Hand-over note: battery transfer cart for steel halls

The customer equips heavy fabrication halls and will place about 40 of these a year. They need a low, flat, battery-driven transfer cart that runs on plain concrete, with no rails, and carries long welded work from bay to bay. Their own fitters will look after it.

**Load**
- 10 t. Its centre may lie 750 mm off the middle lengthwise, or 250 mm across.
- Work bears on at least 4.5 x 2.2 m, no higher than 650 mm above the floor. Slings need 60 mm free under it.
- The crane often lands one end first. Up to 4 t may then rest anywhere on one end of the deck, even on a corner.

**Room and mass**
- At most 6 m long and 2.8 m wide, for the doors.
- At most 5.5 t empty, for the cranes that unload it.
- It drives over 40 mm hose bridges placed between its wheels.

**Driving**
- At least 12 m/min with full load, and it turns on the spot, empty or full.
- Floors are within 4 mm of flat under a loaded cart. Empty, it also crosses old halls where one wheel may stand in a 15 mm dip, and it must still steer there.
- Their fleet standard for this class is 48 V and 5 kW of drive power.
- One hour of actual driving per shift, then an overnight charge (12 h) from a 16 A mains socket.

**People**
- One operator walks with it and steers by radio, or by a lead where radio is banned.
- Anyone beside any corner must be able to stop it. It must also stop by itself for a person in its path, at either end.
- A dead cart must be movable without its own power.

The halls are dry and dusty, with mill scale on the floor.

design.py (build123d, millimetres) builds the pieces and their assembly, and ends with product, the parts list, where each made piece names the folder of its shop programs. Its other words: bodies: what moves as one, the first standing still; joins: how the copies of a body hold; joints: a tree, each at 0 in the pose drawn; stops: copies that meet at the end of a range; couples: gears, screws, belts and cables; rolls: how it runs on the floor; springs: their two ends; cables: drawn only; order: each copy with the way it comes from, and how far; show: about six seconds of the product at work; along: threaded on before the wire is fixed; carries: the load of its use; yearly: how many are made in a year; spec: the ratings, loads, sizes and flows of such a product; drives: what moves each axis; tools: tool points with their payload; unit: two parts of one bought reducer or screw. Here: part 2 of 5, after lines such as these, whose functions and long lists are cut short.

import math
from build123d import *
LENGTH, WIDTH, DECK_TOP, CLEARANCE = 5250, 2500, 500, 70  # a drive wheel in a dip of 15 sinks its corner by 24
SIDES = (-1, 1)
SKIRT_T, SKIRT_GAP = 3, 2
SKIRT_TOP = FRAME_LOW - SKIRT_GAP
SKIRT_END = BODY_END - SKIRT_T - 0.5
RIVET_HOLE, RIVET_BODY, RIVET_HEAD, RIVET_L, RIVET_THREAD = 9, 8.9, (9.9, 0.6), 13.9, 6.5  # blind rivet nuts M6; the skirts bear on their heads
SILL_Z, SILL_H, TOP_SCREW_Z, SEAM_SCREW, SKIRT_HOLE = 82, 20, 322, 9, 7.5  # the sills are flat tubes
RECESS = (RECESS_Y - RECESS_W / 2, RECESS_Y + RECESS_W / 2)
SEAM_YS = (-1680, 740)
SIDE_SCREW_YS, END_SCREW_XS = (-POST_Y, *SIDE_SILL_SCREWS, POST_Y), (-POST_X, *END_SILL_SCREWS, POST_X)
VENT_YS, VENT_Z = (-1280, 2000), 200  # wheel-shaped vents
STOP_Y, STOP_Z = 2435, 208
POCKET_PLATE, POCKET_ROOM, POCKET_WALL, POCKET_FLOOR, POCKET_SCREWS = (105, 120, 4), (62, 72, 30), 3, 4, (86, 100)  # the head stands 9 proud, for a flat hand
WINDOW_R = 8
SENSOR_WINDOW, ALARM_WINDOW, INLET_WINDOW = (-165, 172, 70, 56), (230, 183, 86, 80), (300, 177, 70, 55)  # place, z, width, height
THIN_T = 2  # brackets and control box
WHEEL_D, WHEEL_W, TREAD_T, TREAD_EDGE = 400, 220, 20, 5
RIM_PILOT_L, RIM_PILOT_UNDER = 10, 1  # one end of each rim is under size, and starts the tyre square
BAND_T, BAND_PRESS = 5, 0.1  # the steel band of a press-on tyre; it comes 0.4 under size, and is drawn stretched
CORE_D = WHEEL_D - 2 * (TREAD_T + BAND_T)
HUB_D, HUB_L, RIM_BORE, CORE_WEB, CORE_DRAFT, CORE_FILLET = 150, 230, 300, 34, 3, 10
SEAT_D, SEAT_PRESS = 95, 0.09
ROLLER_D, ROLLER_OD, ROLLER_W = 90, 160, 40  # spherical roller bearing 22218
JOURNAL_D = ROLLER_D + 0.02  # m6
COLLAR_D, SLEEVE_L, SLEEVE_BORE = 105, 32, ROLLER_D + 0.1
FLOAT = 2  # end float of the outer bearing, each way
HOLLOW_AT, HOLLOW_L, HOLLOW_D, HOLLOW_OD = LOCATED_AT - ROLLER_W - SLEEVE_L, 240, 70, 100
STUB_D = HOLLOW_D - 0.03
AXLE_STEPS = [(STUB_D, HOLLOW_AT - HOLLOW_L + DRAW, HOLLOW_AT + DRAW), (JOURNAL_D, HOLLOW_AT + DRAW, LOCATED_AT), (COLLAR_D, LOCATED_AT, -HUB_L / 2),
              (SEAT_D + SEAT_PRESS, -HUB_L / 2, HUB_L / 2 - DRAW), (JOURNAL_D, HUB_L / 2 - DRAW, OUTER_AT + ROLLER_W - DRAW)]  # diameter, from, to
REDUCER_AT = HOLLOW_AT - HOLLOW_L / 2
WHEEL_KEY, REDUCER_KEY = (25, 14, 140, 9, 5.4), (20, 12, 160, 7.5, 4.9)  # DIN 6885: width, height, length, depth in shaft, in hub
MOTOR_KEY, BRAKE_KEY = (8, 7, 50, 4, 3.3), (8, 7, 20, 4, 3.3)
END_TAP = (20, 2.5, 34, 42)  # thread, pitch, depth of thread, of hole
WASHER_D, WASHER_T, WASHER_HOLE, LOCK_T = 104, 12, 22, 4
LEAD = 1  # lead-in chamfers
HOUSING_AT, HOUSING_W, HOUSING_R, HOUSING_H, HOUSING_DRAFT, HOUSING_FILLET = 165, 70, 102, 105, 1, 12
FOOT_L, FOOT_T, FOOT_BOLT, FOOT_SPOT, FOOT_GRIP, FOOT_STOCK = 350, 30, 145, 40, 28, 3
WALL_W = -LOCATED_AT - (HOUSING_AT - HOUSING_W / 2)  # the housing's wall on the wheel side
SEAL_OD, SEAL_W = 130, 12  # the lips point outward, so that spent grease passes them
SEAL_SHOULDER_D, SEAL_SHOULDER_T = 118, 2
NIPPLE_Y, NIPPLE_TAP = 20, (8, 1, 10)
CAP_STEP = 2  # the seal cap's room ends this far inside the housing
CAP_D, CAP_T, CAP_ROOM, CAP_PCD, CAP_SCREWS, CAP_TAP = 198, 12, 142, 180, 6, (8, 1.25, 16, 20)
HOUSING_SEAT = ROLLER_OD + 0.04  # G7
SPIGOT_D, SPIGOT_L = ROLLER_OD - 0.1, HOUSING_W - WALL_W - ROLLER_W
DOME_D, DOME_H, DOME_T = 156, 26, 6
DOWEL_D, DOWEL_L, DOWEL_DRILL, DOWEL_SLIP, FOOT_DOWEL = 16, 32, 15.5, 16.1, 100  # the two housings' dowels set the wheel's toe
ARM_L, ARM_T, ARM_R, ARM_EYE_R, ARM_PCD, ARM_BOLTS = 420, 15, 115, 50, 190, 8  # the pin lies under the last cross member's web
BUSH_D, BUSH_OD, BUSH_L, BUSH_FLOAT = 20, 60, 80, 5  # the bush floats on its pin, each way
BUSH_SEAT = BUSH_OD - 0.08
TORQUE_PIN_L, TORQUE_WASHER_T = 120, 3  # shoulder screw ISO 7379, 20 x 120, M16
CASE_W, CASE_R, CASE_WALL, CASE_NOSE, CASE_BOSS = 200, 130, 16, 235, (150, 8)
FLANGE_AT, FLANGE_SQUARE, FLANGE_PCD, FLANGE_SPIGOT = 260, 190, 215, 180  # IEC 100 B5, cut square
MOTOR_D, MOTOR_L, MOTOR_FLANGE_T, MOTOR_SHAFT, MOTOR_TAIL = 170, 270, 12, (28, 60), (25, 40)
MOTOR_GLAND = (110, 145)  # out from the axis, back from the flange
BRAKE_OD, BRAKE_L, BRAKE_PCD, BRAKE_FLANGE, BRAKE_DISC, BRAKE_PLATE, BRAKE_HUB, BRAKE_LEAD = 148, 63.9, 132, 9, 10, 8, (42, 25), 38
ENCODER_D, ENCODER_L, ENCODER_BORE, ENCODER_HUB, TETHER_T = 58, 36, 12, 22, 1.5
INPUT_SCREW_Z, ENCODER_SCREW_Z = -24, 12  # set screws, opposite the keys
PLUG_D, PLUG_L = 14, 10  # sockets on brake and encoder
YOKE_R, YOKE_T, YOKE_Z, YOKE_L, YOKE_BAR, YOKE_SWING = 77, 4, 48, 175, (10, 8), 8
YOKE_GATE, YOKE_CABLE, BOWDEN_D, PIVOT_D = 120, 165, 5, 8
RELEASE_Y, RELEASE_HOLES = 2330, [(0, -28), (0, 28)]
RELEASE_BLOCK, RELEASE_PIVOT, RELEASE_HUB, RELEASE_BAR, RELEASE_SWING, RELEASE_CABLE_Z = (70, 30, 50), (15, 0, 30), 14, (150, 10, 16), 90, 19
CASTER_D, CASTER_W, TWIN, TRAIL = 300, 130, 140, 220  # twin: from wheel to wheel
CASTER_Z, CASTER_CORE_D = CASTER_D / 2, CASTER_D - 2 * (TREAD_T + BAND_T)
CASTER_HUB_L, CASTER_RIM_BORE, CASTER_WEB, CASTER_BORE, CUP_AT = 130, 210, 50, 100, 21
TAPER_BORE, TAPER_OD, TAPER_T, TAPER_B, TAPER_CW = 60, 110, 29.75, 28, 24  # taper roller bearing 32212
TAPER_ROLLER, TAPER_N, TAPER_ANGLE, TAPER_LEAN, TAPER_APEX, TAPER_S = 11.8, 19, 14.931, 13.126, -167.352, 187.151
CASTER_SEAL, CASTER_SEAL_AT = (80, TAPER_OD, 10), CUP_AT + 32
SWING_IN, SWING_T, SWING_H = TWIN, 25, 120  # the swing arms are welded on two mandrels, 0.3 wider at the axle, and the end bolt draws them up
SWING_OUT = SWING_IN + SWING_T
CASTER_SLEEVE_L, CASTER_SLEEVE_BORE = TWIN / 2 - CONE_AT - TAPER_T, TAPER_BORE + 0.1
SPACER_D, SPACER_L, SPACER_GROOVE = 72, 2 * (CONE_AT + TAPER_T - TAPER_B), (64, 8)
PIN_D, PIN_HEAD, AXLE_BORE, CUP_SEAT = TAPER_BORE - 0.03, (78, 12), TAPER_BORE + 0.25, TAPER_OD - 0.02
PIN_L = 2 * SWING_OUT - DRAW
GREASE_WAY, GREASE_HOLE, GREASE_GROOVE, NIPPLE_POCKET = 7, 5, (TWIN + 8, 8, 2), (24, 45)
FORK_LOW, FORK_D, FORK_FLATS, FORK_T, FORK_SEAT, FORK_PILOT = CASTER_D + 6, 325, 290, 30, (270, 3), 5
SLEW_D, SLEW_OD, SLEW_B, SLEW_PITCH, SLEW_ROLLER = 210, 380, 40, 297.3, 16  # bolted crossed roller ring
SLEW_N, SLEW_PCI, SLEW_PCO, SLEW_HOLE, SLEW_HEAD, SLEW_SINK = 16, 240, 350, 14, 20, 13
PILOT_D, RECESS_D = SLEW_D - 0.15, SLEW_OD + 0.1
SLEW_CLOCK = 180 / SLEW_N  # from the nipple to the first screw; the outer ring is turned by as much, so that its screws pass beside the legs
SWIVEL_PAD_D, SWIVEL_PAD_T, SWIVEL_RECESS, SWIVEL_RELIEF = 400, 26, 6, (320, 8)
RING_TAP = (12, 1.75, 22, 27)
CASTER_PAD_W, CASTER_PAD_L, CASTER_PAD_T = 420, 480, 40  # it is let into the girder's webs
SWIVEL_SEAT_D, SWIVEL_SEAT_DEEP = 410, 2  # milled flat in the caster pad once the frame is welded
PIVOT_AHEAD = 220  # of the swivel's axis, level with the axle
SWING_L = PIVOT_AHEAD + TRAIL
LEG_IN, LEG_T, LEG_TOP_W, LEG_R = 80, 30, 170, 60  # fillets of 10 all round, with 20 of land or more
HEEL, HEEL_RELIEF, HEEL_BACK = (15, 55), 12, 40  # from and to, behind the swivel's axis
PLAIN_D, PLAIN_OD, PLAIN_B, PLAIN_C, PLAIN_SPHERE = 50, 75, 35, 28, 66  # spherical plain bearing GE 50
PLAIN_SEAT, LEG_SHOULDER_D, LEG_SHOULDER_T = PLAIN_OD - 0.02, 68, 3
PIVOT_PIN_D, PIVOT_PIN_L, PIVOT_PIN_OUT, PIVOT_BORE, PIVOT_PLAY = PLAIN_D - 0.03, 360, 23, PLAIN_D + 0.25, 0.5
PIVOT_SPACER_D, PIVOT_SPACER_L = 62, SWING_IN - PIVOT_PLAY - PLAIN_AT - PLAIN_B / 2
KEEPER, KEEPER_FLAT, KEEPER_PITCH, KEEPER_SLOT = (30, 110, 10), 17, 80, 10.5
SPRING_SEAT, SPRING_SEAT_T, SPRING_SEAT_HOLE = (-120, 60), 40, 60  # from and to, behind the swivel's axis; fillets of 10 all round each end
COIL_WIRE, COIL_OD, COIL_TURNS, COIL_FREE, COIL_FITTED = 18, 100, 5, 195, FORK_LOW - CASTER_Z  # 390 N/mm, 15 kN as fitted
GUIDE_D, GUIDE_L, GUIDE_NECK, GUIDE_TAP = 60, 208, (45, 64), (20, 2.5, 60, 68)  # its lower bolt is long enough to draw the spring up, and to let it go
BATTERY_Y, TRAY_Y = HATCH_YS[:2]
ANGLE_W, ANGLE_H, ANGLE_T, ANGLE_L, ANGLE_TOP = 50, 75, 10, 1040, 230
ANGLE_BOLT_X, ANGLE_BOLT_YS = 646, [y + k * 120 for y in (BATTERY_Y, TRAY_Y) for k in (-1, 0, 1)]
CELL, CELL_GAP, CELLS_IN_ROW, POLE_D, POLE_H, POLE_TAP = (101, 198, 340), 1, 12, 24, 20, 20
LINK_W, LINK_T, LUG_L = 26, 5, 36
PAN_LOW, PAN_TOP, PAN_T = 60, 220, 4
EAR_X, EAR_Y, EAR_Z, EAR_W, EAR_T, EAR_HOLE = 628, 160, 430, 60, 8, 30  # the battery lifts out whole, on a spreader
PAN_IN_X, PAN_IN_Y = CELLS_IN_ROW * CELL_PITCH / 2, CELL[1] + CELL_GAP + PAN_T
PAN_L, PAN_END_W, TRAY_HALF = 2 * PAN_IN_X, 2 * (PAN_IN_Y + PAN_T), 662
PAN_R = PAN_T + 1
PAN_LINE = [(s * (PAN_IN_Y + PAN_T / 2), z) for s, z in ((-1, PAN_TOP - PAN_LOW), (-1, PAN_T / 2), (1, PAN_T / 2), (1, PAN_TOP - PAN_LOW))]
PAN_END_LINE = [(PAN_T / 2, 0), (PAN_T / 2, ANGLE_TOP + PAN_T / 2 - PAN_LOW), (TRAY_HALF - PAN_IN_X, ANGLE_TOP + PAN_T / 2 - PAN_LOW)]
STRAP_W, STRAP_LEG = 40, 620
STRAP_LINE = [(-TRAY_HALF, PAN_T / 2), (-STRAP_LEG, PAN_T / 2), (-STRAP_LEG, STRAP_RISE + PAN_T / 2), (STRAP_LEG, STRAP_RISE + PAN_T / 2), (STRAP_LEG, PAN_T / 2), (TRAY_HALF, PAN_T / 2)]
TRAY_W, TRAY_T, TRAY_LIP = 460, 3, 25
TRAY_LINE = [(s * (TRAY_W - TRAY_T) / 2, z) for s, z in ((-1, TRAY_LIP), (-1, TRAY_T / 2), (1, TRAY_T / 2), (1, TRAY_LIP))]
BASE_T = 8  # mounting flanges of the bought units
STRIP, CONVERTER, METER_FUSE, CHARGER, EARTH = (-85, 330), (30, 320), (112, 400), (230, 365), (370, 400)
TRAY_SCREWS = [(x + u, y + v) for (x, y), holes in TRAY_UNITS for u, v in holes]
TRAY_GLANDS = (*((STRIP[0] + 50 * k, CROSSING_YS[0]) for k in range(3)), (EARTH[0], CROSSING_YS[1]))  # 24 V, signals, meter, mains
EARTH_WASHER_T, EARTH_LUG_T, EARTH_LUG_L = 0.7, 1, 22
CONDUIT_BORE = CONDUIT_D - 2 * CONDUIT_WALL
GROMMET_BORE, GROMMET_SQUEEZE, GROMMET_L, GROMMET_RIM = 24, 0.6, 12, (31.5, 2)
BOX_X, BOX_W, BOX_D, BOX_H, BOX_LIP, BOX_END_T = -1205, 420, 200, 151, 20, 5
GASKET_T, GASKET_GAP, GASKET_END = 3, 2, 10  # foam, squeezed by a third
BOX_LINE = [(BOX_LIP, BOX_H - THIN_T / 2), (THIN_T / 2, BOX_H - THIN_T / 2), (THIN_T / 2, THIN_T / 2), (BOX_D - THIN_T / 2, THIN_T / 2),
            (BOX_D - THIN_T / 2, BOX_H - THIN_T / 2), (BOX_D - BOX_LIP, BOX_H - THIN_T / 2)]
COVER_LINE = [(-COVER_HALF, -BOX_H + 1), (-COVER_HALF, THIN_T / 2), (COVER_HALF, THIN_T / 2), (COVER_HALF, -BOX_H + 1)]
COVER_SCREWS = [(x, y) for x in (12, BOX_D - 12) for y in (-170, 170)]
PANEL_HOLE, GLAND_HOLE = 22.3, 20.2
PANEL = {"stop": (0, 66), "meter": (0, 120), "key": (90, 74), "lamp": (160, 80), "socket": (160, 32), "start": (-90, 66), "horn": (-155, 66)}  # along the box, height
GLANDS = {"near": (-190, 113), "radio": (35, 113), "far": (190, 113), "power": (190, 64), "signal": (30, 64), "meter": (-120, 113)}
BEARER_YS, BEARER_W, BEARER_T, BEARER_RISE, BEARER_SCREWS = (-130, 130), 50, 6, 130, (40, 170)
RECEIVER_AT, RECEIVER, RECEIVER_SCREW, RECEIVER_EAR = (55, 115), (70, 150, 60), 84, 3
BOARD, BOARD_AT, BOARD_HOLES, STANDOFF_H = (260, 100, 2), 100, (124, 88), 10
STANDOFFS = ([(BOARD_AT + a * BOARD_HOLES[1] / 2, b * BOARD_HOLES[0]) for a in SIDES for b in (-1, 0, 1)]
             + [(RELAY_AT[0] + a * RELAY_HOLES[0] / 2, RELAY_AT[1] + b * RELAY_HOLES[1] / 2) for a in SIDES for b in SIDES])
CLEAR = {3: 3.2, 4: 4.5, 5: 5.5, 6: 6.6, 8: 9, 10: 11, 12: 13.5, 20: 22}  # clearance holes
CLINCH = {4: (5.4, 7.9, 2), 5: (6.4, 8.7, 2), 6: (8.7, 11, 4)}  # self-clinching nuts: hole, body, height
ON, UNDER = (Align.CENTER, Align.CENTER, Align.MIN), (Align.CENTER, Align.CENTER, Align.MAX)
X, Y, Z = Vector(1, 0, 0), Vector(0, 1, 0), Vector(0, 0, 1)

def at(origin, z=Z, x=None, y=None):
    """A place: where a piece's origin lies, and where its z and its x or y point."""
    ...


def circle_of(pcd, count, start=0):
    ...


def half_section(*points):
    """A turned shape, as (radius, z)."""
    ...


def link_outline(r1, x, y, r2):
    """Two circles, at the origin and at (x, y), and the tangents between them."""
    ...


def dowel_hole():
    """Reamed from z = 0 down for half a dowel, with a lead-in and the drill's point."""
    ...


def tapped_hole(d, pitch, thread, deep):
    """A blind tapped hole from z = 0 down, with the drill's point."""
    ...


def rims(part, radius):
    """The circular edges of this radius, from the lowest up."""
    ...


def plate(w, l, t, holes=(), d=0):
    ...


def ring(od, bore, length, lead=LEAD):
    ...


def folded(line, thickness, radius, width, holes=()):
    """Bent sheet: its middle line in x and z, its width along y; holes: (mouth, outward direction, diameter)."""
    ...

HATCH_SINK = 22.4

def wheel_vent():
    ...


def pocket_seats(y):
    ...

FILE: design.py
def skirt(start, end, screws, windows=(), vent=None, stop=None):
    with BuildPart() as sheet:
        with BuildSketch():
            with Locations((start, CLEARANCE)):
                Rectangle(end - start, SKIRT_TOP - CLEARANCE, align=Align.MIN)
            with Locations(*[(y, z) for y in screws if start < y < end for z in (SILL_Z, TOP_SCREW_Z)]):
                Circle(SKIRT_HOLE / 2, mode=Mode.SUBTRACT)
            for y, z, w, h in windows:
                with Locations((y, z)):
                    RectangleRounded(w, h, WINDOW_R, mode=Mode.SUBTRACT)
            if vent:
                with Locations((vent, VENT_Z)):
                    add(wheel_vent(), mode=Mode.SUBTRACT)
            if stop:
                with Locations((stop, STOP_Z)):
                    RectangleRounded(POCKET_ROOM[0] + 2 * POCKET_WALL + 1, POCKET_ROOM[1] + 2 * POCKET_WALL + 1, 4, mode=Mode.SUBTRACT)
                with Locations(*pocket_seats(stop)):
                    Circle(CLINCH[5][0] / 2, mode=Mode.SUBTRACT)
        extrude(amount=SKIRT_T)
    return sheet.part


def make_caster_skirt():
    return skirt(-SKIRT_END, SEAM_YS[0] - SKIRT_GAP / 2, SIDE_SCREW_YS, stop=-STOP_Y)


def make_vent_skirt():
    return skirt(SEAM_YS[0] + SKIRT_GAP / 2, RECESS[0], SIDE_SCREW_YS, vent=VENT_YS[0])


def make_inlet_skirt():
    return skirt(RECESS[1], SEAM_YS[1] - SKIRT_GAP / 2, SIDE_SCREW_YS, [INLET_WINDOW])


def make_drive_skirt():
    return skirt(SEAM_YS[1] + SKIRT_GAP / 2, SKIRT_END, SIDE_SCREW_YS, vent=VENT_YS[1], stop=STOP_Y)


def make_long_skirt():
    return skirt(SEAM_YS[0] + SKIRT_GAP / 2, SEAM_YS[1] - SKIRT_GAP / 2, SIDE_SCREW_YS, vent=VENT_YS[0])


def make_sensor_cover():
    return skirt(-WIDTH / 2, -SKIRT_GAP / 2, END_SCREW_XS, [SENSOR_WINDOW])


def make_alarm_cover():
    return skirt(SKIRT_GAP / 2, WIDTH / 2, END_SCREW_XS, [ALARM_WINDOW])


def make_stop_pocket():
    """Sinks a stop button into the skirt, whose outer face is z = 0."""
    (w, h, t), (room_w, room_h, deep) = POCKET_PLATE, POCKET_ROOM
    with BuildPart() as pocket:
        with BuildSketch():
            RectangleRounded(w, h, 4)
        extrude(amount=t)
        with BuildSketch():
            RectangleRounded(room_w + 2 * POCKET_WALL, room_h + 2 * POCKET_WALL, 2 + POCKET_WALL)
        extrude(amount=t - deep - POCKET_FLOOR)
        with BuildSketch(Plane.XY.offset(t)):
            RectangleRounded(room_w, room_h, 2)
        extrude(amount=-deep, mode=Mode.SUBTRACT)
        Hole(PANEL_HOLE / 2)
        with GridLocations(*POCKET_SCREWS, 2, 2):
            Hole(CLEAR[5] / 2)
    return pocket.part


# ================================================================ wheels
def wheel_dish(hub_d, rim_bore, floor, top):
    """The cast hollow between hub and rim, with its draft and fillets."""
    lean = (top - floor) * math.tan(math.radians(CORE_DRAFT))
    with BuildSketch(Plane.XZ) as dish:
        Polygon((hub_d / 2, top), (hub_d / 2 + lean, floor), (rim_bore / 2 - lean, floor), (rim_bore / 2, top), align=None)
        fillet(dish.vertices().group_by(Axis.Y)[0], CORE_FILLET)
        mirror(about=Plane.XZ)
    return dish.sketch


def wheel_core(d, w, hub_l, rim_bore, web):
    with BuildPart() as core:
        Cylinder((d - RIM_PILOT_UNDER) / 2, w)
        with Locations((0, 0, w / 2)):
            Cylinder(d / 2, w - RIM_PILOT_L, align=UNDER)
        ends = core.edges().filter_by(GeomType.CIRCLE).sort_by(Axis.Z)
        chamfer([ends[0], ends[-1]], 2 * LEAD)
        Cylinder(HUB_D / 2 + 5, hub_l)
        revolve(wheel_dish(HUB_D, rim_bore, web / 2, hub_l / 2), Axis.Z, mode=Mode.SUBTRACT)
    return core.part


def make_drive_core():
    w, _, _, _, deep = WHEEL_KEY
    with BuildPart() as core:
        add(wheel_core(CORE_D, WHEEL_W, HUB_L, RIM_BORE, CORE_WEB))
        Hole(SEAT_D / 2)
        chamfer(rims(core, SEAT_D / 2), 1.5 * LEAD)
        Box(SEAT_D / 2 + deep, w, HUB_L, align=(Align.MIN, Align.CENTER, Align.CENTER), mode=Mode.SUBTRACT)
    return core.part


def make_caster_core():
    with BuildPart() as core:
        add(wheel_core(CASTER_CORE_D, CASTER_W, CASTER_HUB_L, CASTER_RIM_BORE, CASTER_WEB))
        Hole(CASTER_BORE / 2)
        with Locations(at((0, 0, CUP_AT)), at((0, 0, -CUP_AT), -Z)):
            Cylinder(CUP_SEAT / 2, CASTER_HUB_L, align=ON, mode=Mode.SUBTRACT)  # N7 seats of the cups
        mouths = rims(core, CUP_SEAT / 2)
        chamfer([mouths[0], mouths[-1]], LEAD)
    return core.part


# ================================================================ drive axle and its bearings
KEYWAYS = [(WHEEL_KEY, SEAT_D / 2 - WHEEL_KEY[3], 0), (REDUCER_KEY, HOLLOW_D / 2 - REDUCER_KEY[3], REDUCER_AT)]  # key, floor from the axis, middle


def make_drive_axle():
    with BuildPart() as axle:
        for d, low, high in AXLE_STEPS:
            with Locations((0, 0, low)):
                Cylinder(d / 2, high - low, align=ON)
        journal = rims(axle, JOURNAL_D / 2)
        chamfer([rims(axle, STUB_D / 2)[0], journal[0], journal[-1], rims(axle, (SEAT_D + SEAT_PRESS) / 2)[-1], *rims(axle, COLLAR_D / 2)], LEAD)
        for (w, h, length, _, _), floor, middle in KEYWAYS:
            with BuildSketch(Plane((floor, 0, middle), Z, X)):
                SlotOverall(length, w)
            extrude(amount=h, mode=Mode.SUBTRACT)
        with Locations(at((0, 0, AXLE_STEPS[-1][2])), at((0, 0, AXLE_STEPS[0][1]), -Z)):
            add(tapped_hole(*END_TAP), mode=Mode.SUBTRACT)
    return axle.part


def make_drive_sleeve():
    return ring(COLLAR_D, SLEEVE_BORE, SLEEVE_L)


def make_end_washer():
    return ring(WASHER_D, WASHER_HOLE, WASHER_T)


def housing_outline(stock):
    """At the mould's parting; the foot points to +y and carries this much stock."""
    with BuildSketch() as outline:
        Circle(HOUSING_R)
        Rectangle(2 * HOUSING_R, HOUSING_H, align=(Align.CENTER, Align.MIN))
        with Locations((0, HOUSING_H - FOOT_T)):
            Rectangle(FOOT_L + 2 * stock, FOOT_T + stock, align=(Align.CENTER, Align.MIN))
        fillet([v for v in outline.vertices() if abs(abs(v.X) - HOUSING_R) < 0.01 and v.Y > 1], HOUSING_FILLET)
    return outline.sketch


CAP_HOLES = circle_of(CAP_PCD, CAP_SCREWS, 30)
BEARING_MIDDLE = WALL_W + (ROLLER_W - HOUSING_W) / 2


def make_bearing_housing():
    """The wheel lies toward -z, the cap on +z."""
    with BuildPart() as housing:
        extrude(housing_outline(FOOT_STOCK), HOUSING_W / 2, both=True, taper=HOUSING_DRAFT)
        with Locations((0, HOUSING_H)):
            Box(FOOT_L, 3 * HOUSING_H, HOUSING_W, align=(Align.CENTER, Align.MAX, Align.CENTER), mode=Mode.INTERSECT)  # the milled foot
        Hole(SEAL_SHOULDER_D / 2)
        for d, floor in ((SEAL_OD, SEAL_SHOULDER_T), (HOUSING_SEAT, WALL_W)):
            with Locations((0, 0, floor - HOUSING_W / 2)):
                Cylinder(d / 2, HOUSING_W, align=ON, mode=Mode.SUBTRACT)
        chamfer([rims(housing, HOUSING_SEAT / 2)[-1], rims(housing, SEAL_OD / 2)[-1]], LEAD)
        with Locations(at((FOOT_DOWEL, HOUSING_H, 0), Y)):
            add(dowel_hole(), mode=Mode.SUBTRACT)
        with Locations(*[at((s * FOOT_BOLT, HOUSING_H - FOOT_GRIP, 0), -Y) for s in SIDES]):
            Cylinder(FOOT_SPOT / 2, 5, align=ON, mode=Mode.SUBTRACT)
            Cylinder(CLEAR[20] / 2, FOOT_GRIP, align=UNDER, mode=Mode.SUBTRACT)
        with Locations(*[(x, y, HOUSING_W / 2) for x, y in CAP_HOLES]):
            add(tapped_hole(*CAP_TAP), mode=Mode.SUBTRACT)
        with Locations(at((HOUSING_R, NIPPLE_Y, BEARING_MIDDLE), X)):
            Cylinder(NIPPLE_TAP[0] / 2, NIPPLE_TAP[2], align=UNDER, mode=Mode.SUBTRACT)
            Cylinder(GREASE_WAY / 2, HOUSING_R / 2, align=UNDER, mode=Mode.SUBTRACT)
    return housing.part


def make_seal_cap():
    """Holds the inner bearing's outer ring against the housing's wall."""
    with BuildPart() as cap:
        Cylinder(CAP_D / 2, CAP_T, align=ON)
        Cylinder(SPIGOT_D / 2, SPIGOT_L, align=UNDER)
        Hole(SEAL_SHOULDER_D / 2)
        for d, floor in ((SEAL_OD, CAP_T - SEAL_SHOULDER_T), (CAP_ROOM, -CAP_STEP)):
            with Locations((0, 0, floor)):
                Cylinder(d / 2, CAP_T + SPIGOT_L, align=UNDER, mode=Mode.SUBTRACT)
        chamfer([rims(cap, SPIGOT_D / 2)[0], rims(cap, CAP_D / 2)[-1], rims(cap, SEAL_OD / 2)[0]], LEAD)
        with Locations(*CAP_HOLES):
            Hole(CLEAR[8] / 2)
    return cap.part


def make_blind_cap():
    """Its short spigot lets the outer bearing float."""
    with BuildPart() as cap:
        Cylinder(CAP_D / 2, CAP_T, align=ON)
        Cylinder(DOME_D / 2, DOME_H, align=ON)
        Cylinder(SPIGOT_D / 2, SPIGOT_L - 2 * FLOAT, align=UNDER)
        with Locations((0, 0, DOME_H - DOME_T)):
            Cylinder(CAP_ROOM / 2, 2 * DOME_H, align=UNDER, mode=Mode.SUBTRACT)
        chamfer([rims(cap, SPIGOT_D / 2)[0], rims(cap, CAP_D / 2)[-1], rims(cap, DOME_D / 2)[-1]], LEAD)
        with Locations(*CAP_HOLES):
            Hole(CLEAR[8] / 2)
    return cap.part


ARM_HOLES = circle_of(ARM_PCD, ARM_BOLTS, 180 / ARM_BOLTS)


def make_torque_arm():
    with BuildPart() as arm:
        extrude(link_outline(ARM_R, ARM_L, 0, ARM_EYE_R), ARM_T)
        Hole(CASE_BOSS[0] / 2 + 0.5)
        with Locations((ARM_L, 0)):
            Hole(BUSH_SEAT / 2)
        chamfer(rims(arm, BUSH_SEAT / 2)[-1], LEAD)
        with Locations(*ARM_HOLES):
            Hole(CLEAR[12] / 2)
    return arm.part


# ================================================================ caster
RING_HOLES, FORK_HOLES = circle_of(SLEW_PCO, SLEW_N, SLEW_CLOCK), circle_of(SLEW_PCI, SLEW_N, SLEW_CLOCK)
CASTER_PAD_TAPS = circle_of(SLEW_PCO, SLEW_N)
KEEPER_X = KEEPER_FLAT + KEEPER[0] / 2
KEEPER_TAPS = [(KEEPER_X, s * KEEPER_PITCH / 2) for s in SIDES]


def caster_pad_outline():
    with BuildSketch() as outline:
        RectangleRounded(CASTER_PAD_W, CASTER_PAD_L, 20)
    return outline.sketch


def make_caster_pad():
    with BuildPart() as pad:
        extrude(caster_pad_outline(), CASTER_PAD_T)
        Cylinder(SWIVEL_SEAT_D / 2, SWIVEL_SEAT_DEEP, align=ON, mode=Mode.SUBTRACT)
        with Locations(*[at((x, y, SWIVEL_SEAT_DEEP), -Z) for x, y in CASTER_PAD_TAPS]):
            add(tapped_hole(*RING_TAP), mode=Mode.SUBTRACT)
        with Locations(at((0, 0, SWIVEL_SEAT_DEEP), -Z)):
            add(dowel_hole(), mode=Mode.SUBTRACT)
    return pad.part


def make_swivel_pad():
    """Clamped between the ring and the caster pad's milled seat, on a dowel."""
    with BuildPart() as pad:
        Cylinder(SWIVEL_PAD_D / 2, SWIVEL_PAD_T, align=ON)
        Cylinder(RECESS_D / 2, SWIVEL_RECESS, align=ON, mode=Mode.SUBTRACT)  # pilot of the outer ring
        Cylinder(SWIVEL_RELIEF[0] / 2, SWIVEL_RELIEF[1], align=ON, mode=Mode.SUBTRACT)  # clears the inner ring
        chamfer([rims(pad, RECESS_D / 2)[0], rims(pad, SWIVEL_PAD_D / 2)[0]], LEAD)
        with Locations(*RING_HOLES):
            Hole(CLEAR[12] / 2)
        with Locations((0, 0, SWIVEL_PAD_T)):
            CounterSinkHole(DOWEL_SLIP / 2, DOWEL_SLIP / 2 + LEAD, counter_sink_angle=90)
    return pad.part


def fork_outline():
    """The flats lie before and behind the legs."""
    with BuildSketch() as outline:
        Circle(FORK_D / 2)
        Rectangle(FORK_D, FORK_FLATS, mode=Mode.INTERSECT)
    return outline.sketch


def make_fork_plate():
    seat = FORK_T + FORK_SEAT[1]
    with BuildPart() as top:
        extrude(fork_outline(), FORK_T)
        Cylinder(FORK_SEAT[0] / 2, seat, align=ON)  # bears on the inner ring only
        Cylinder(PILOT_D / 2, seat + FORK_PILOT, align=ON)
        chamfer(rims(top, PILOT_D / 2)[-1], LEAD)
        with Locations(*[(x, y, seat) for x, y in FORK_HOLES]):
            add(tapped_hole(*RING_TAP), mode=Mode.SUBTRACT)
        Hole(CLEAR[20] / 2)
    return top.part


def leg_outline(stock=0):
    """The pivot is the origin, and the wheels lie toward +x. The heel carries this much stock."""
    top, (toe, heel) = FORK_LOW - CASTER_Z, (PIVOT_AHEAD + v for v in HEEL)
    front, back = (PIVOT_AHEAD + s * LEG_TOP_W / 2 for s in SIDES)
    brow, arch = (front, top - 20), (toe - HEEL_RELIEF, HEEL_RELIEF)
    touch = math.atan2(brow[1], brow[0]) + math.acos(LEG_R / math.hypot(*brow))
    upper, lower = (LEG_R * math.cos(touch), LEG_R * math.sin(touch)), (math.sqrt(LEG_R ** 2 - HEEL_RELIEF ** 2), HEEL_RELIEF)
    with BuildSketch() as outline:
        with BuildLine():
            Polyline(lower, arch, (toe, 0), *[(toe, -stock)] * bool(stock), (heel, -stock), (heel, HEEL_BACK), (back, brow[1]), (back, top), (front, top), brow, upper)
            ThreePointArc(upper, (0, -LEG_R), lower)
        make_face()
        fillet(outline.vertices().sort_by_distance((*lower, 0))[0], LEG_T / 2)
    return outline.sketch


def make_right_fork_leg():
    """The bearing goes in from outside, against a shoulder."""
    with BuildPart() as leg:
        extrude(leg_outline(), LEG_T)
        Hole(LEG_SHOULDER_D / 2)
        with Locations((0, 0, LEG_SHOULDER_T)):
            Cylinder(PLAIN_SEAT / 2, LEG_T, align=ON, mode=Mode.SUBTRACT)  # M7
        chamfer(rims(leg, PLAIN_SEAT / 2)[-1], LEAD)
    return leg.part


def make_left_fork_leg():
    with BuildPart() as leg:
        add(make_right_fork_leg())
        mirror(about=Plane.XY, mode=Mode.REPLACE)
    return leg.part


SWING_BORES = [(0, 0, PIVOT_BORE), (SWING_L, 0, AXLE_BORE)]


def make_swing_arm():
    with BuildPart() as arm:
        with BuildSketch():
            with Locations((SWING_L / 2, 0)):
                SlotCenterToCenter(SWING_L, SWING_H)
        extrude(amount=SWING_T)
        for x, y, d in SWING_BORES:
            with Locations((x, y)):
                Hole(d / 2)
            chamfer(rims(arm, d / 2)[-1], LEAD)
        with Locations(*KEEPER_TAPS):
            Hole(12 / 2)
    return arm.part


def make_spring_seat():
    """Ties the two swing arms; the spring and the legs' heels stand on it."""
    front, back = SPRING_SEAT
    with BuildPart() as seat:
        with Locations((0, (front + back) / 2)):
            Box(2 * SWING_IN, back - front, SPRING_SEAT_T, align=ON)
        Hole(SPRING_SEAT_HOLE / 2)
    return seat.part


def make_spring_guide():
    """Its neck passes through the seat and carries the washer that ends the drop."""
    neck_d, neck_l = GUIDE_NECK
    with BuildPart() as guide:
        Cylinder(neck_d / 2, neck_l, align=ON)
        with Locations((0, 0, neck_l)):
            Cylinder(GUIDE_D / 2, GUIDE_L - neck_l, align=ON)
        chamfer([rims(guide, neck_d / 2)[0], *rims(guide, GUIDE_D / 2)], LEAD)
        with Locations(at((0, 0, GUIDE_L)), at((0, 0, 0), -Z)):
            add(tapped_hole(*GUIDE_TAP), mode=Mode.SUBTRACT)
    return guide.part


def make_caster_spring():
    return ring(COIL_OD, COIL_OD - 2 * COIL_WIRE, COIL_FITTED, 0)


def make_pivot_pin():
    """The keeper's slot begins at z = 0."""
    with BuildPart() as pin:
        with Locations((0, 0, PIVOT_PIN_OUT)):
            Cylinder(PIVOT_PIN_D / 2, PIVOT_PIN_L, align=UNDER)
        chamfer(pin.edges().filter_by(GeomType.CIRCLE), 3 * LEAD)
        with Locations((KEEPER_FLAT, 0, 0)):
            Box(PLAIN_D, PLAIN_D, KEEPER_SLOT, align=(Align.MIN, Align.CENTER, Align.MIN), mode=Mode.SUBTRACT)
    return pin.part


def make_pivot_spacer():
    return ring(PIVOT_SPACER_D, PIVOT_BORE, PIVOT_SPACER_L)


def make_pin_keeper():
    return plate(*KEEPER, [(0, y) for _, y in KEEPER_TAPS], CLEAR[12])


PIN_GREASE_Z, PIN_NIPPLE_Z = TWIN / 2 - SWING_OUT, PIN_HEAD[1] - NIPPLE_POCKET[1]


def make_caster_axle():
    with BuildPart() as axle:
        Cylinder(PIN_HEAD[0] / 2, PIN_HEAD[1], align=ON)
        Cylinder(PIN_D / 2, PIN_L, align=UNDER)
        chamfer([rims(axle, PIN_D / 2)[0], rims(axle, PIN_HEAD[0] / 2)[-1]], LEAD)
        with Locations(at((0, 0, -PIN_L), -Z)):
            add(tapped_hole(*END_TAP), mode=Mode.SUBTRACT)
        with Locations((0, 0, PIN_NIPPLE_Z)):
            Cylinder(NIPPLE_POCKET[0] / 2, NIPPLE_POCKET[1], align=ON, mode=Mode.SUBTRACT)
            add(tapped_hole(*NIPPLE_TAP, PIN_NIPPLE_Z - PIN_GREASE_Z + GREASE_HOLE), mode=Mode.SUBTRACT)
        with Locations(at((0, 0, PIN_GREASE_Z), X)):
            Cylinder(GREASE_HOLE / 2, PIN_D, align=ON, mode=Mode.SUBTRACT)
        with BuildSketch(Plane((TAPER_BORE / 2 - GREASE_GROOVE[2], 0, -SWING_OUT), Z, X)):  # leads the grease to both wheels
            SlotOverall(*GREASE_GROOVE[:2])
        extrude(amount=GREASE_GROOVE[2], mode=Mode.SUBTRACT)
    return axle.part


def make_caster_sleeve():
    return ring(CASTER_SEAL[0], CASTER_SLEEVE_BORE, CASTER_SLEEVE_L)


def make_cone_spacer():
    """Turned long, then ground to suit its pair of taper bearings; grease runs round its groove and out through its wall."""
    with BuildPart() as spacer:
        add(ring(SPACER_D, CASTER_SLEEVE_BORE, SPACER_L, 0.5))
        with Locations((0, 0, SPACER_L / 2)):
            Cylinder(SPACER_GROOVE[0] / 2, SPACER_GROOVE[1], mode=Mode.SUBTRACT)
        with Locations(at((0, 0, SPACER_L / 2), X)):
            Cylinder(GREASE_HOLE / 2, SPACER_D, align=ON, mode=Mode.SUBTRACT)
    return spacer.part


# ================================================================ battery tray, power tray and control box
PAN_END_HOLES = [((ANGLE_BOLT_X - PAN_IN_X, y - BATTERY_Y, ANGLE_TOP + PAN_T - PAN_LOW), Z, CLEAR[10]) for y in ANGLE_BOLT_YS[:3]]
STRAP_HOLES = [((s * ANGLE_BOLT_X, 0, PAN_T), Z, CLEAR[10]) for s in SIDES]


def make_battery_pan():
    return folded(PAN_LINE, PAN_T, PAN_R, PAN_L)


def make_battery_end():
    return folded(PAN_END_LINE, PAN_T, PAN_R, PAN_END_W, PAN_END_HOLES)


def make_battery_ear():
    """The hook's hole is the origin."""
    with BuildPart() as ear:
        with BuildSketch():
            Circle(EAR_W / 2)
            Rectangle(EAR_W, EAR_Z - ANGLE_TOP - PAN_T, align=(Align.CENTER, Align.MAX))
        extrude(amount=EAR_T)
        Hole(EAR_HOLE / 2)
    return ear.part


def make_battery_strap():
    return folded(STRAP_LINE, PAN_T, PAN_R, STRAP_W, STRAP_HOLES)


def on_tray(x, y):
    """The tray's own x runs along the cart."""
    return (y - TRAY_Y, -x, TRAY_T)


TRAY_SEATS = [(on_tray(*p), Z, CLINCH[6][0]) for p in [*TRAY_SCREWS, EARTH]]
TRAY_HOLES = [(on_tray(*p), Z, GLAND_HOLE) for p in TRAY_GLANDS] + [(on_tray(s * ANGLE_BOLT_X, y), Z, CLEAR[10]) for s in SIDES for y in ANGLE_BOLT_YS[3:]]


def make_power_tray():
    return folded(TRAY_LINE, TRAY_T, TRAY_T, 2 * TRAY_HALF, TRAY_SEATS + TRAY_HOLES)


BOX_SCREWS = [(x, y) for x in BEARER_SCREWS for y in BEARER_YS]
BOX_SEATS = [((x, y, z), Z, d) for places, z, d in ((STANDOFFS, THIN_T, 4.2), (BOX_SCREWS, THIN_T, CLINCH[5][0]), (COVER_SCREWS, BOX_H, CLINCH[4][0]))
             for x, y in places]  # for clinch standoffs and nuts
BOX_HOLES = [((0, y, z), -X, PANEL_HOLE) for y, z in PANEL.values()] + [((BOX_D, y, z), X, GLAND_HOLE) for y, z in GLANDS.values()]


def make_control_box():
    return folded(BOX_LINE, THIN_T, THIN_T, BOX_W, BOX_SEATS + BOX_HOLES)


def make_box_end():
    with BuildPart() as end:
        with BuildSketch() as outline:
            Rectangle(BOX_D, BOX_H, align=Align.MIN)
            fillet(outline.vertices(), 2 * THIN_T)
        extrude(amount=BOX_END_T)
    return end.part


def make_box_gasket():
    """Stuck under the cover; drawn free, and so 1 into the box's rim."""
    length = BOX_W + 2 * BOX_END_T
    with BuildPart() as gasket:
        with BuildSketch():
            Rectangle(BOX_D, length)
            RectangleRounded(BOX_D - 2 * BOX_LIP, length - 2 * GASKET_END, 4, mode=Mode.SUBTRACT)
        extrude(amount=GASKET_T)
        with Locations(*[(x - BOX_D / 2, y) for x, y in COVER_SCREWS]):
            Hole(CLEAR[4] / 2)
    return gasket.part


RECEIVER_SCREWS = [(RECEIVER_AT[0], RECEIVER_AT[1] + s * RECEIVER_SCREW) for s in SIDES]
COVER_SEATS = [((y, BOX_D / 2 - x, THIN_T), Z, CLINCH[4][0]) for x, y in RECEIVER_SCREWS]
COVER_HOLES = [((y, BOX_D / 2 - x, THIN_T), Z, CLEAR[4]) for x, y in COVER_SCREWS]


def make_box_cover():
    return folded(COVER_LINE, THIN_T, THIN_T, BOX_D, COVER_SEATS + COVER_HOLES)


def make_control_board():
    with BuildPart() as board:
        Box(*BOARD, align=ON)
        with GridLocations(*BOARD_HOLES, 3, 2):
            Hole(CLEAR[3] / 2)
    return board.part

# ================================================================ bought: fasteners
HEX = {8: (13, 5.3), 10: (16, 6.4), 12: (18, 7.5), 20: (30, 12.5)}  # across flats, head height
CAP_HEAD = {6: (10, 6, 5), 12: (18, 12, 10)}  # head, height, key
BUTTON_HEAD = {3: (5.7, 1.65, 2), 4: (7.6, 2.2, 2.5), 5: (9.5, 2.75, 3), 6: (10.5, 3.3, 4)}


def hexagon(flats):
    with BuildSketch() as outline:
        RegularPolygon(flats / 2, 6, major_radius=False)
    return outline.sketch


def hex_bolt(d, length):
    flats, high = HEX[d]
    with BuildPart() as bolt:
        extrude(hexagon(flats), high)
        Cylinder(d / 2, length, align=UNDER)
    return bolt.part


def cap_screw(d, length):
    head, high, key = CAP_HEAD[d]
    with BuildPart() as screw:
        Cylinder(head / 2, high, align=ON)
        Cylinder(d / 2, length, align=UNDER)
        extrude(Plane.XY.offset(high) * hexagon(key), -high / 2, mode=Mode.SUBTRACT)
    return screw.part


def button_screw(d, length):
    head, high, key = BUTTON_HEAD[d]
    with BuildPart() as screw:
        revolve(half_section((0, -length), (d / 2, -length), (d / 2, 0), (head / 2, 0), (head / 2, 0.15 * high), (0.4 * head, 0.6 * high), (0.25 * head, high), (0, high)), Axis.Z)
        extrude(Plane.XY.offset(high) * hexagon(key), -0.6 * high, mode=Mode.SUBTRACT)
    return screw.part


def set_screw(d, length):
    with BuildPart() as screw:
        Cylinder(d / 2, length, align=UNDER)
        chamfer(screw.edges().group_by(Axis.Z)[0], d / 10)
        extrude(hexagon(d / 2), -0.4 * length, mode=Mode.SUBTRACT)
    return screw.part


def make_hatch_screw():
    with BuildPart() as screw:
        revolve(half_section((0, -25), (5, -25), (5, 5 - HATCH_SINK / 2), (HATCH_SINK / 2, 0), (0, 0)), Axis.Z)
        extrude(hexagon(6), -4, mode=Mode.SUBTRACT)
    return screw.part


def make_torque_bolt():
    """A shoulder screw; the head bears on z = 0."""
    with BuildPart() as screw:
        revolve(half_section((0, 14), (15, 14), (15, 0), (BUSH_D / 2 - 0.01, 0), (BUSH_D / 2 - 0.01, -TORQUE_PIN_L), (16 / 2, -TORQUE_PIN_L),
                             (16 / 2, -TORQUE_PIN_L - 22), (0, -TORQUE_PIN_L - 22)), Axis.Z)
        extrude(Plane.XY.offset(14) * hexagon(10), -8.8, mode=Mode.SUBTRACT)
    return screw.part


def make_torque_nut():
    with BuildPart() as nut:
        extrude(hexagon(24), 14.8)
        Cylinder(22.6 / 2, 19.6, align=ON)
        Hole(16 / 2)
    return nut.part


def make_dowel():
    with BuildPart() as pin:
        Cylinder(DOWEL_D / 2, DOWEL_L, align=ON)
        chamfer(pin.edges().filter_by(GeomType.CIRCLE), DOWEL_D / 10)
    return pin.part


def make_pole_bolt():
    with BuildPart() as bolt:
        Cylinder(LINK_W / 2, 3, align=ON)
        extrude(hexagon(22), 10)
        Cylinder(10 / 2, POLE_TAP, align=UNDER)
    return bolt.part


def make_standoff():
    return ring(4.2, 3, STANDOFF_H, 0)


def clinch_nut(d):
    hole, body, high = CLINCH[d]
    with BuildPart() as nut:
        Cylinder(body / 2, high, align=ON)
        Cylinder(hole / 2, 0.9, align=UNDER)
        Hole(d / 2)
    return nut.part


def make_rivet_nut():
    with BuildPart() as nut:  # drawn before its neck is folded
        Cylinder(RIVET_HEAD[0] / 2, RIVET_HEAD[1], align=ON)
        Cylinder(RIVET_BODY / 2, RIVET_L, align=UNDER)
        Hole(6 / 2)
        with Locations((0, 0, RIVET_THREAD - RIVET_L)):
            Cylinder(7.2 / 2, RIVET_L, align=ON, mode=Mode.SUBTRACT)
    return nut.part


def make_grommet():
    with BuildPart() as grommet:
        Cylinder(GROMMET_RIM[0] / 2, GROMMET_RIM[1], align=ON)
        Cylinder((CONDUIT_BORE + GROMMET_SQUEEZE) / 2, GROMMET_L, align=UNDER)
        chamfer(grommet.edges().group_by(Axis.Z)[0], LEAD)
        Hole(GROMMET_BORE / 2)
        fillet(rims(grommet, GROMMET_BORE / 2)[-1], 1.5)
    return grommet.part


def make_lock_washer():
    with BuildPart() as washer:
        add(ring(33.6, 20.2, LOCK_T, 0))
        Box(20, 1, LOCK_T, align=(Align.MIN, Align.CENTER, Align.MIN), mode=Mode.SUBTRACT)
    return washer.part


def make_earth_washer():
    with BuildPart() as washer:
        add(ring(11, 6.4, EARTH_WASHER_T, 0))
        with PolarLocations(11 / 2, 12):
            Box(2, 0.6, EARTH_WASHER_T, align=ON, mode=Mode.SUBTRACT)
    return washer.part


def make_earth_lug():
    with BuildPart() as lug:
        Cylinder(6, EARTH_LUG_T, align=ON)
        Box(EARTH_LUG_L / 2 + 1, 4, EARTH_LUG_T, align=(Align.MAX, Align.CENTER, Align.MIN))
        with Locations(at((-EARTH_LUG_L, 0, 2.5), X)):
            Cylinder(3, EARTH_LUG_L / 2, align=ON)
        Hole(6.4 / 2)
    return lug.part


def key(size):
    with BuildPart() as piece:
        with BuildSketch():
            SlotOverall(size[2], size[0])
        extrude(amount=size[1])
        chamfer(piece.edges().group_by(Axis.Z)[0], 0.4)
    return piece.part


def make_grease_nipple():
    with BuildPart() as nipple:
        extrude(hexagon(9), 3)
        revolve(half_section((0, -5.5), (4, -5.5), (4, 0), (3, 3), (2.45, 4.4), (2.45, 5.8), (3.25, 6.8), (3.25, 7.9), (1.6, 10.5), (0, 10.5)), Axis.Z)
    return nipple.part


# ================================================================ bought: tyres, bearings and seals
def tread(d, w):
    with BuildPart() as piece:
        Cylinder(d / 2, w)
        chamfer(piece.edges().filter_by(GeomType.CIRCLE), TREAD_EDGE)
        Hole(d / 2 - TREAD_T)
    return piece.part


def band(core_d, w):
    with BuildPart() as piece:
        Cylinder(core_d / 2 + BAND_T, w)
        Hole((core_d - BAND_PRESS) / 2)
        chamfer(rims(piece, (core_d - BAND_PRESS) / 2), LEAD)
    return piece.part


def make_plain_outer_ring():
    with BuildPart() as piece:
        Cylinder(PLAIN_OD / 2, PLAIN_C)
        chamfer(piece.edges().filter_by(GeomType.CIRCLE), LEAD)
        Sphere(PLAIN_SPHERE / 2 + 0.02, mode=Mode.SUBTRACT)
    return piece.part


def make_plain_inner_ring():
    with BuildPart() as piece:
        Sphere(PLAIN_SPHERE / 2)
        Cylinder(PLAIN_OD / 2, PLAIN_B, mode=Mode.INTERSECT)
        Hole(PLAIN_D / 2)
        chamfer(rims(piece, PLAIN_D / 2), LEAD)
    return piece.part


def make_roller_outer_ring():
    r, w = ROLLER_OD / 2, ROLLER_W
    with BuildPart() as piece:
        Cylinder(r, w)
        chamfer(piece.edges().filter_by(GeomType.CIRCLE), 2)
        Sphere(r - 7, mode=Mode.SUBTRACT)
    return piece.part


def make_roller_inner_ring():
    r, w = ROLLER_OD / 2, ROLLER_W
    with BuildPart() as piece:  # each row of rollers is drawn as one ridge
        Sphere(r - 7.04)
        Cylinder(r, w - 6, mode=Mode.INTERSECT)
        Cylinder(r, 3, mode=Mode.SUBTRACT)
        Cylinder(ROLLER_D / 2 + 10, w)
        Hole(ROLLER_D / 2)
        chamfer(rims(piece, ROLLER_D / 2), 2)
    return piece.part


def make_taper_cup():
    slope = math.tan(math.radians(TAPER_ANGLE))
    with BuildPart() as cup:
        Cylinder(TAPER_OD / 2, TAPER_CW, align=ON)
        fillet(rims(cup, TAPER_OD / 2)[0], 1.5)
        Cone(0.04 - TAPER_APEX * slope, 0.04 + (TAPER_CW - TAPER_APEX) * slope, TAPER_CW, align=ON, mode=Mode.SUBTRACT)
    return cup.part


def make_taper_cone():
    half = math.radians(TAPER_ANGLE - TAPER_LEAN)  # the roller's own taper
    slope, long = math.tan(math.radians(TAPER_LEAN) - half), 0.68 * TAPER_B
    low, high = TAPER_T - 0.87 * TAPER_B, TAPER_T - 0.19 * TAPER_B  # the raceway lies between two ribs
    r_low, r_high = (low - TAPER_APEX) * slope + 0.05, (high - TAPER_APEX) * slope + 0.05
    small, large = r_low + 0.12 * TAPER_ROLLER, r_high + 0.35 * TAPER_ROLLER
    with BuildPart() as cone:
        with Locations(*[Rot(0, 0, 360 * k / TAPER_N) * Pos(0, 0, TAPER_APEX) * Rot(0, TAPER_LEAN, 0) * Pos(0, 0, TAPER_S) for k in range(TAPER_N)]):
            Cone((TAPER_S - long / 2) * math.tan(half), (TAPER_S + long / 2) * math.tan(half), long)
        revolve(half_section((TAPER_BORE / 2, TAPER_T - TAPER_B), (small, TAPER_T - TAPER_B), (small, low), (r_low, low), (r_high, high), (large, high),
                             (large, TAPER_T), (TAPER_BORE / 2, TAPER_T)), Axis.Z)
        fillet(rims(cone, TAPER_BORE / 2)[-1], 2)
    return cone.part


def make_slew_outer_ring():
    p, h, c = SLEW_PITCH / 2 + 0.25, SLEW_ROLLER * 0.707, SLEW_B / 2
    with BuildPart() as piece:  # the V is the rollers' track
        revolve(half_section((p, 0), (SLEW_OD / 2, 0), (SLEW_OD / 2, SLEW_B), (p, SLEW_B), (p, c + h), (p + h, c), (p, c - h)), Axis.Z)
        chamfer(rims(piece, SLEW_OD / 2), SLEW_B * 0.05)
        with Locations(*[(x, y, SLEW_B) for x, y in RING_HOLES]):
            CounterBoreHole(SLEW_HOLE / 2, SLEW_HEAD / 2, SLEW_SINK)
        with Locations(at((SLEW_OD / 2, 0, c), X)):
            Cylinder(NIPPLE_TAP[0] / 2, NIPPLE_TAP[2], align=UNDER, mode=Mode.SUBTRACT)
            Cylinder(GREASE_HOLE / 2, SLEW_OD / 2 - p, align=UNDER, mode=Mode.SUBTRACT)
    return piece.part


def make_slew_inner_ring():
    p, h, c = SLEW_PITCH / 2, SLEW_ROLLER * 0.707, SLEW_B / 2
    with BuildPart() as piece:  # the row of crossed rollers is drawn as one ridge
        revolve(half_section((SLEW_D / 2, 0), (p - 0.25, 0), (p - 0.25, c - h), (p, c - h), (p + h, c), (p, c + h), (p - 0.25, c + h), (p - 0.25, SLEW_B), (SLEW_D / 2, SLEW_B)), Axis.Z)
        chamfer(rims(piece, SLEW_D / 2), SLEW_B * 0.05)
        with Locations(*[(x, y, SLEW_B) for x, y in FORK_HOLES]):
            CounterBoreHole(SLEW_HOLE / 2, SLEW_HEAD / 2, SLEW_SINK)
    return piece.part


def shaft_seal(d, od, w):
    """The closed back lies on z = 0. The rim and the lip each press by a few tenths, and are drawn as fitted"""
    r, h = d / 2, (od - d) / 2
    case = [(0.93, 0), (1, 0.1), (1, 0.9), (0.93, 1), (0.76, 1), (0.72, 0.95), (0.72, 0.28)]
    lip = [(0.3, 0.28), (0.25, 0.42), (0.3, 0.56), (0.3, 0.95), (0.23, 0.95), (0, 0.72), (0.205, 0.28), (0.22, 0)]
    with BuildPart() as seal:
        revolve(half_section(*[(r + a * h, b * w) for a, b in case], *[(r + a * w, b * w) for a, b in lip]), Axis.Z)
    return seal.part


def make_arm_bush():
    with BuildPart() as bush:
        Cylinder(BUSH_OD / 2, BUSH_L - 10)
        Cylinder(BUSH_D / 2 + 5, BUSH_L)
        Hole(BUSH_D / 2 + 0.1)
    return bush.part


# ================================================================ bought: reducer (z along the axle, input toward -x), motor, brake and encoder (z toward the rear)
FLANGE_HOLES = circle_of(FLANGE_PCD, 4, 45)
OUTPUT_WHEEL_R = CASE_R - CASE_WALL - 6


def make_reducer_case():
    nose_r = FLANGE_SQUARE / 2
    with BuildPart() as case:
        extrude(link_outline(CASE_R, nose_r - CASE_NOSE, 0, nose_r), CASE_W / 2, both=True)
        fillet(case.edges().filter_by(Plane.XY), 10)
        Cylinder(CASE_BOSS[0] / 2, CASE_W + 2 * CASE_BOSS[1])
        with Locations((nose_r - CASE_NOSE - 35, 0, 0)):
            Cylinder(45, CASE_W + 8)  # covers of the middle shaft
        with Locations(at((-FLANGE_AT, 0, 0), X)):
            Box(FLANGE_SQUARE, FLANGE_SQUARE, 18, align=ON)
            Cylinder(80, 75, align=ON)
            Cylinder(FLANGE_SPIGOT / 2 + 0.02, 5, align=ON, mode=Mode.SUBTRACT)
            Cylinder(25.5, 100, align=ON, mode=Mode.SUBTRACT)
            with Locations(*FLANGE_HOLES):
                Cylinder(12 / 2, 18, align=ON, mode=Mode.SUBTRACT)
        extrude(link_outline(CASE_R - CASE_WALL, nose_r - CASE_NOSE + 20, 0, nose_r - CASE_WALL), CASE_W / 2 - 26, both=True, mode=Mode.SUBTRACT)
        Hole(HOLLOW_OD / 2 + 0.05)
        with Locations((-FLANGE_AT - INPUT_SCREW_Z, 0, 0)):
            Cylinder(4, CASE_W, align=UNDER, mode=Mode.SUBTRACT)  # the key's way to the set screw
        with Locations(*[(x, y, -CASE_W / 2) for x, y in ARM_HOLES]):
            Cylinder(12 / 2, 22, align=ON, mode=Mode.SUBTRACT)
        with Locations(*[at((0, s * (CASE_R - 1), 0), s * Y) for s in SIDES]):
            Cylinder(11, 8, align=ON)  # breather and drain plugs
    return case.part


def make_reducer_output():
    w, _, _, _, deep = REDUCER_KEY
    with BuildPart() as output:
        Cylinder(HOLLOW_OD / 2, HOLLOW_L)
        Cylinder(OUTPUT_WHEEL_R, 70)
        Cylinder(HOLLOW_OD / 2 + 12, CASE_W - 52.2)  # bears between the case's bearings
        Hole(HOLLOW_D / 2)
        chamfer(rims(output, HOLLOW_D / 2), LEAD)
        Box(HOLLOW_D / 2 + deep, w, HOLLOW_L, align=(Align.MIN, Align.CENTER, Align.CENTER), mode=Mode.SUBTRACT)
    return output.part


def make_reducer_input():
    """On the motor's axis, with the motor's flange at z = 0."""
    (d, length), tip = MOTOR_SHAFT, OUTPUT_WHEEL_R + 0.2 - FLANGE_AT
    with BuildPart() as shaft:
        revolve(half_section((0, -6), (25.45, -6), (25.45, -66), (18, -66), (18, tip + 35), (32, tip + 35), (22, tip), (0, tip)), Axis.Z)
        Cylinder(d / 2, length + 2, align=UNDER, mode=Mode.SUBTRACT)
        Box(d / 2 + MOTOR_KEY[4], MOTOR_KEY[0], length + 2, align=(Align.MIN, Align.CENTER, Align.MAX), mode=Mode.SUBTRACT)
        with Locations(at((0, 0, INPUT_SCREW_Z), -X)):
            Cylinder(6 / 2, d, align=ON, mode=Mode.SUBTRACT)
    return shaft.part


BRAKE_HOLES = circle_of(BRAKE_PCD, 3, 60)
MOTOR_KEY_Z, BRAKE_KEY_Z = -32, MOTOR_L + BRAKE_FLANGE + BRAKE_HUB[1] / 2


def make_motor_stator():
    with BuildPart() as stator:
        with BuildSketch():
            RectangleRounded(FLANGE_SQUARE, FLANGE_SQUARE, 15)
        extrude(amount=MOTOR_FLANGE_T)
        Cylinder(FLANGE_SPIGOT / 2, 4, align=UNDER)
        Cylinder(MOTOR_D / 2 - 8, MOTOR_L, align=ON)
        with Locations((0, 0, 45)):
            with PolarLocations(MOTOR_D / 2 - 5, 24):
                Box(10, 4, MOTOR_L - 70, align=ON)  # cooling ribs
        with Locations((0, 0, MOTOR_L)):
            Cylinder(MOTOR_D / 2 - 3, 20, align=UNDER)
        with Locations((MOTOR_GLAND[0] - 6, 0, MOTOR_GLAND[1] - 70)):
            Box(62, 90, 90)  # terminal box
        with Locations((MOTOR_GLAND[0], 0, MOTOR_GLAND[1])):
            Cylinder(17, 25, align=UNDER)  # socket of the power plug
        with Locations((0, 0, 25)):
            Cylinder(46, MOTOR_L - 50, align=ON, mode=Mode.SUBTRACT)
        Hole(30.1 / 2)
        with Locations(*FLANGE_HOLES):
            Hole(CLEAR[12] / 2, MOTOR_FLANGE_T)
        with Locations(*[(x, y, MOTOR_L) for x, y in BRAKE_HOLES]):
            Hole(6 / 2, 18)
    return stator.part


def make_motor_rotor():
    (d, length), (tail_d, tail) = MOTOR_SHAFT, MOTOR_TAIL
    end = MOTOR_L + BRAKE_L + ENCODER_L - 6
    with BuildPart() as rotor:
        revolve(half_section((0, -length), (d / 2 - LEAD, -length), (d / 2, LEAD - length), (d / 2, -4), (15, -4), (15, 25.1), (20, 25.1), (20, 55), (45, 55), (45, MOTOR_L - 55),
                             (20, MOTOR_L - 55), (20, MOTOR_L - 25.1), (15, MOTOR_L - 25.1), (15, MOTOR_L + BRAKE_FLANGE), (tail_d / 2, MOTOR_L + BRAKE_FLANGE),
                             (tail_d / 2, MOTOR_L + tail), (ENCODER_BORE / 2, MOTOR_L + tail), (ENCODER_BORE / 2, end), (0, end)), Axis.Z)
        for (w, h, key_l, deep, _), r, z in ((MOTOR_KEY, d / 2, MOTOR_KEY_Z), (BRAKE_KEY, tail_d / 2, BRAKE_KEY_Z)):
            with BuildSketch(Plane((r - deep, 0, z), Z, X)):
                SlotOverall(key_l, w)
            extrude(amount=h, mode=Mode.SUBTRACT)
    return rotor.part


def make_brake_body():
    """Friction flange, spacer sleeves, armature plate and coil body; drawn braked. An arm carries the yoke's gate and the Bowden cable's sheath."""
    (bar_w, bar_t), swing = YOKE_BAR, math.radians(YOKE_SWING)
    gate_top = YOKE_Z + bar_t / 2
    gate_low = YOKE_Z - YOKE_GATE * math.tan(swing) - bar_t / 2 / math.cos(swing)
    with BuildPart() as body:
        Cylinder(BRAKE_OD / 2, BRAKE_FLANGE, align=ON)
        Box(YOKE_L + 10, 24, 6, align=(Align.MAX, Align.CENTER, Align.MIN))
        with Locations((-YOKE_GATE, 0, 0)):
            Box(10, 24, gate_top + 6, align=(Align.MIN, Align.CENTER, Align.MIN))
        with Locations((-YOKE_GATE, 0, gate_low)):
            Box(10, bar_w + 1, gate_top - gate_low, align=(Align.MIN, Align.CENTER, Align.MIN), mode=Mode.SUBTRACT)
        with Locations((-YOKE_CABLE, 0)):
            Hole(BOWDEN_D / 2 + 0.5)
        with Locations((0, 0, BRAKE_FLANGE + BRAKE_DISC)):
            Cylinder(BRAKE_OD / 2 - 0.5, BRAKE_PLATE, align=ON)
        with Locations((0, 0, BRAKE_L)):
            Cylinder(BRAKE_OD / 2, BRAKE_L - BRAKE_FLANGE - BRAKE_DISC - BRAKE_PLATE - 0.3, align=UNDER)
        with Locations(at((0, 0, YOKE_Z), Y)):
            Cylinder(6, 2 * YOKE_R - 0.4)
            Cylinder(PIVOT_D / 2, 2 * (YOKE_R + YOKE_T + 1))
        with Locations(at((0, 0, BRAKE_LEAD), X)):
            Cylinder(PLUG_D / 2, BRAKE_OD / 2 + PLUG_L, align=ON)
        with Locations(*BRAKE_HOLES):
            Cylinder(11 / 2, BRAKE_L, align=ON)
            Hole(6.4 / 2)
        Hole(BRAKE_HUB[0] / 2 + 0.5)
    return body.part


def make_brake_yoke():
    """It pivots about y."""
    outer = YOKE_R + YOKE_T
    with BuildPart() as yoke:
        Cylinder(outer, 2 * PIVOT_D)
        Box(YOKE_L, *YOKE_BAR, align=(Align.MAX, Align.CENTER, Align.CENTER))
        Hole(YOKE_R)
        split(bisect_by=Plane.YZ, keep=Keep.BOTTOM)
        with Locations(*[at((0, s * YOKE_R, 0), s * Y) for s in SIDES]):
            Cylinder(PIVOT_D + 1, YOKE_T, align=ON)
        with Locations(at((0, 0, 0), Y)):
            Cylinder(PIVOT_D / 2 + 0.05, 2 * outer, mode=Mode.SUBTRACT)
            Cylinder(PIVOT_D + 1, 2 * YOKE_R, mode=Mode.SUBTRACT)
    return yoke.part


def make_release_base():
    """The cable comes from -x; the lever lies along +x, and swings to +z."""
    (length, w, high), (_, bar_w, bar_t) = RELEASE_BLOCK, RELEASE_BAR
    with BuildPart() as base:
        add(on_base((length, 76), RELEASE_HOLES, [(length, w, BASE_T, high)]))
        with Locations(Vector(RELEASE_PIVOT) - (X + Z) * bar_t / 2):
            Box(length, bar_w + 0.2, high, align=(Align.MIN, Align.CENTER, Align.MIN), mode=Mode.SUBTRACT)
        with Locations(at((0, 0, RELEASE_CABLE_Z), X)):
            Cylinder(BOWDEN_D / 2 + 0.5, length / 2, align=UNDER, mode=Mode.SUBTRACT)
            Cylinder(BOWDEN_D / 2 + 0.5, RELEASE_PIVOT[0], align=ON, mode=Mode.SUBTRACT)
        with Locations(at(RELEASE_PIVOT, Y)):
            Cylinder(RELEASE_HUB + 0.1, bar_w + 0.2, mode=Mode.SUBTRACT)
            Cylinder(PIVOT_D / 2, w)
    return base.part


def make_release_lever():
    with BuildPart() as lever:
        Box(*RELEASE_BAR, align=(Align.MIN, Align.CENTER, Align.CENTER))
        fillet(lever.edges().filter_by(Axis.Y).group_by(Axis.X)[-1], 6)
        with Locations(at((0, 0, 0), Y)):
            Cylinder(RELEASE_HUB, RELEASE_BAR[1])
            Cylinder(PIVOT_D / 2 + 0.05, RELEASE_BAR[1], mode=Mode.SUBTRACT)
    return lever.part


def make_brake_rotor():
    with BuildPart() as rotor:
        with Locations((0, 0, BRAKE_FLANGE)):
            Cylinder(BRAKE_PCD / 2 - 6.5, BRAKE_DISC, align=ON)
            Cylinder(BRAKE_HUB[0] / 2, BRAKE_HUB[1], align=ON)
            Box(MOTOR_TAIL[0] / 2 + BRAKE_KEY[4], BRAKE_KEY[0], BRAKE_HUB[1], align=(Align.MIN, Align.CENTER, Align.MIN), mode=Mode.SUBTRACT)
        Hole(MOTOR_TAIL[0] / 2)
    return rotor.part


def make_encoder_body():
    with BuildPart() as body:
        with BuildSketch():  # the tether, under the brake's screws
            with PolarLocations(BRAKE_PCD / 4, 3, 60):
                SlotCenterToCenter(BRAKE_PCD / 2, 15)
        extrude(amount=TETHER_T)
        Cylinder(ENCODER_D / 2, ENCODER_L, align=ON)
        with Locations(at((0, 0, ENCODER_L / 2), X)):
            Cylinder(PLUG_D / 2, ENCODER_D / 2 + PLUG_L, align=ON)
        Cylinder(ENCODER_HUB / 2 + 0.05, ENCODER_L - 4, align=ON, mode=Mode.SUBTRACT)
        with Locations(at((0, 0, ENCODER_SCREW_Z), -X)):
            Cylinder(2, ENCODER_D, align=ON, mode=Mode.SUBTRACT)  # the key's way to the set screw
        with Locations(*BRAKE_HOLES):
            Hole(6.4 / 2)
    return body.part
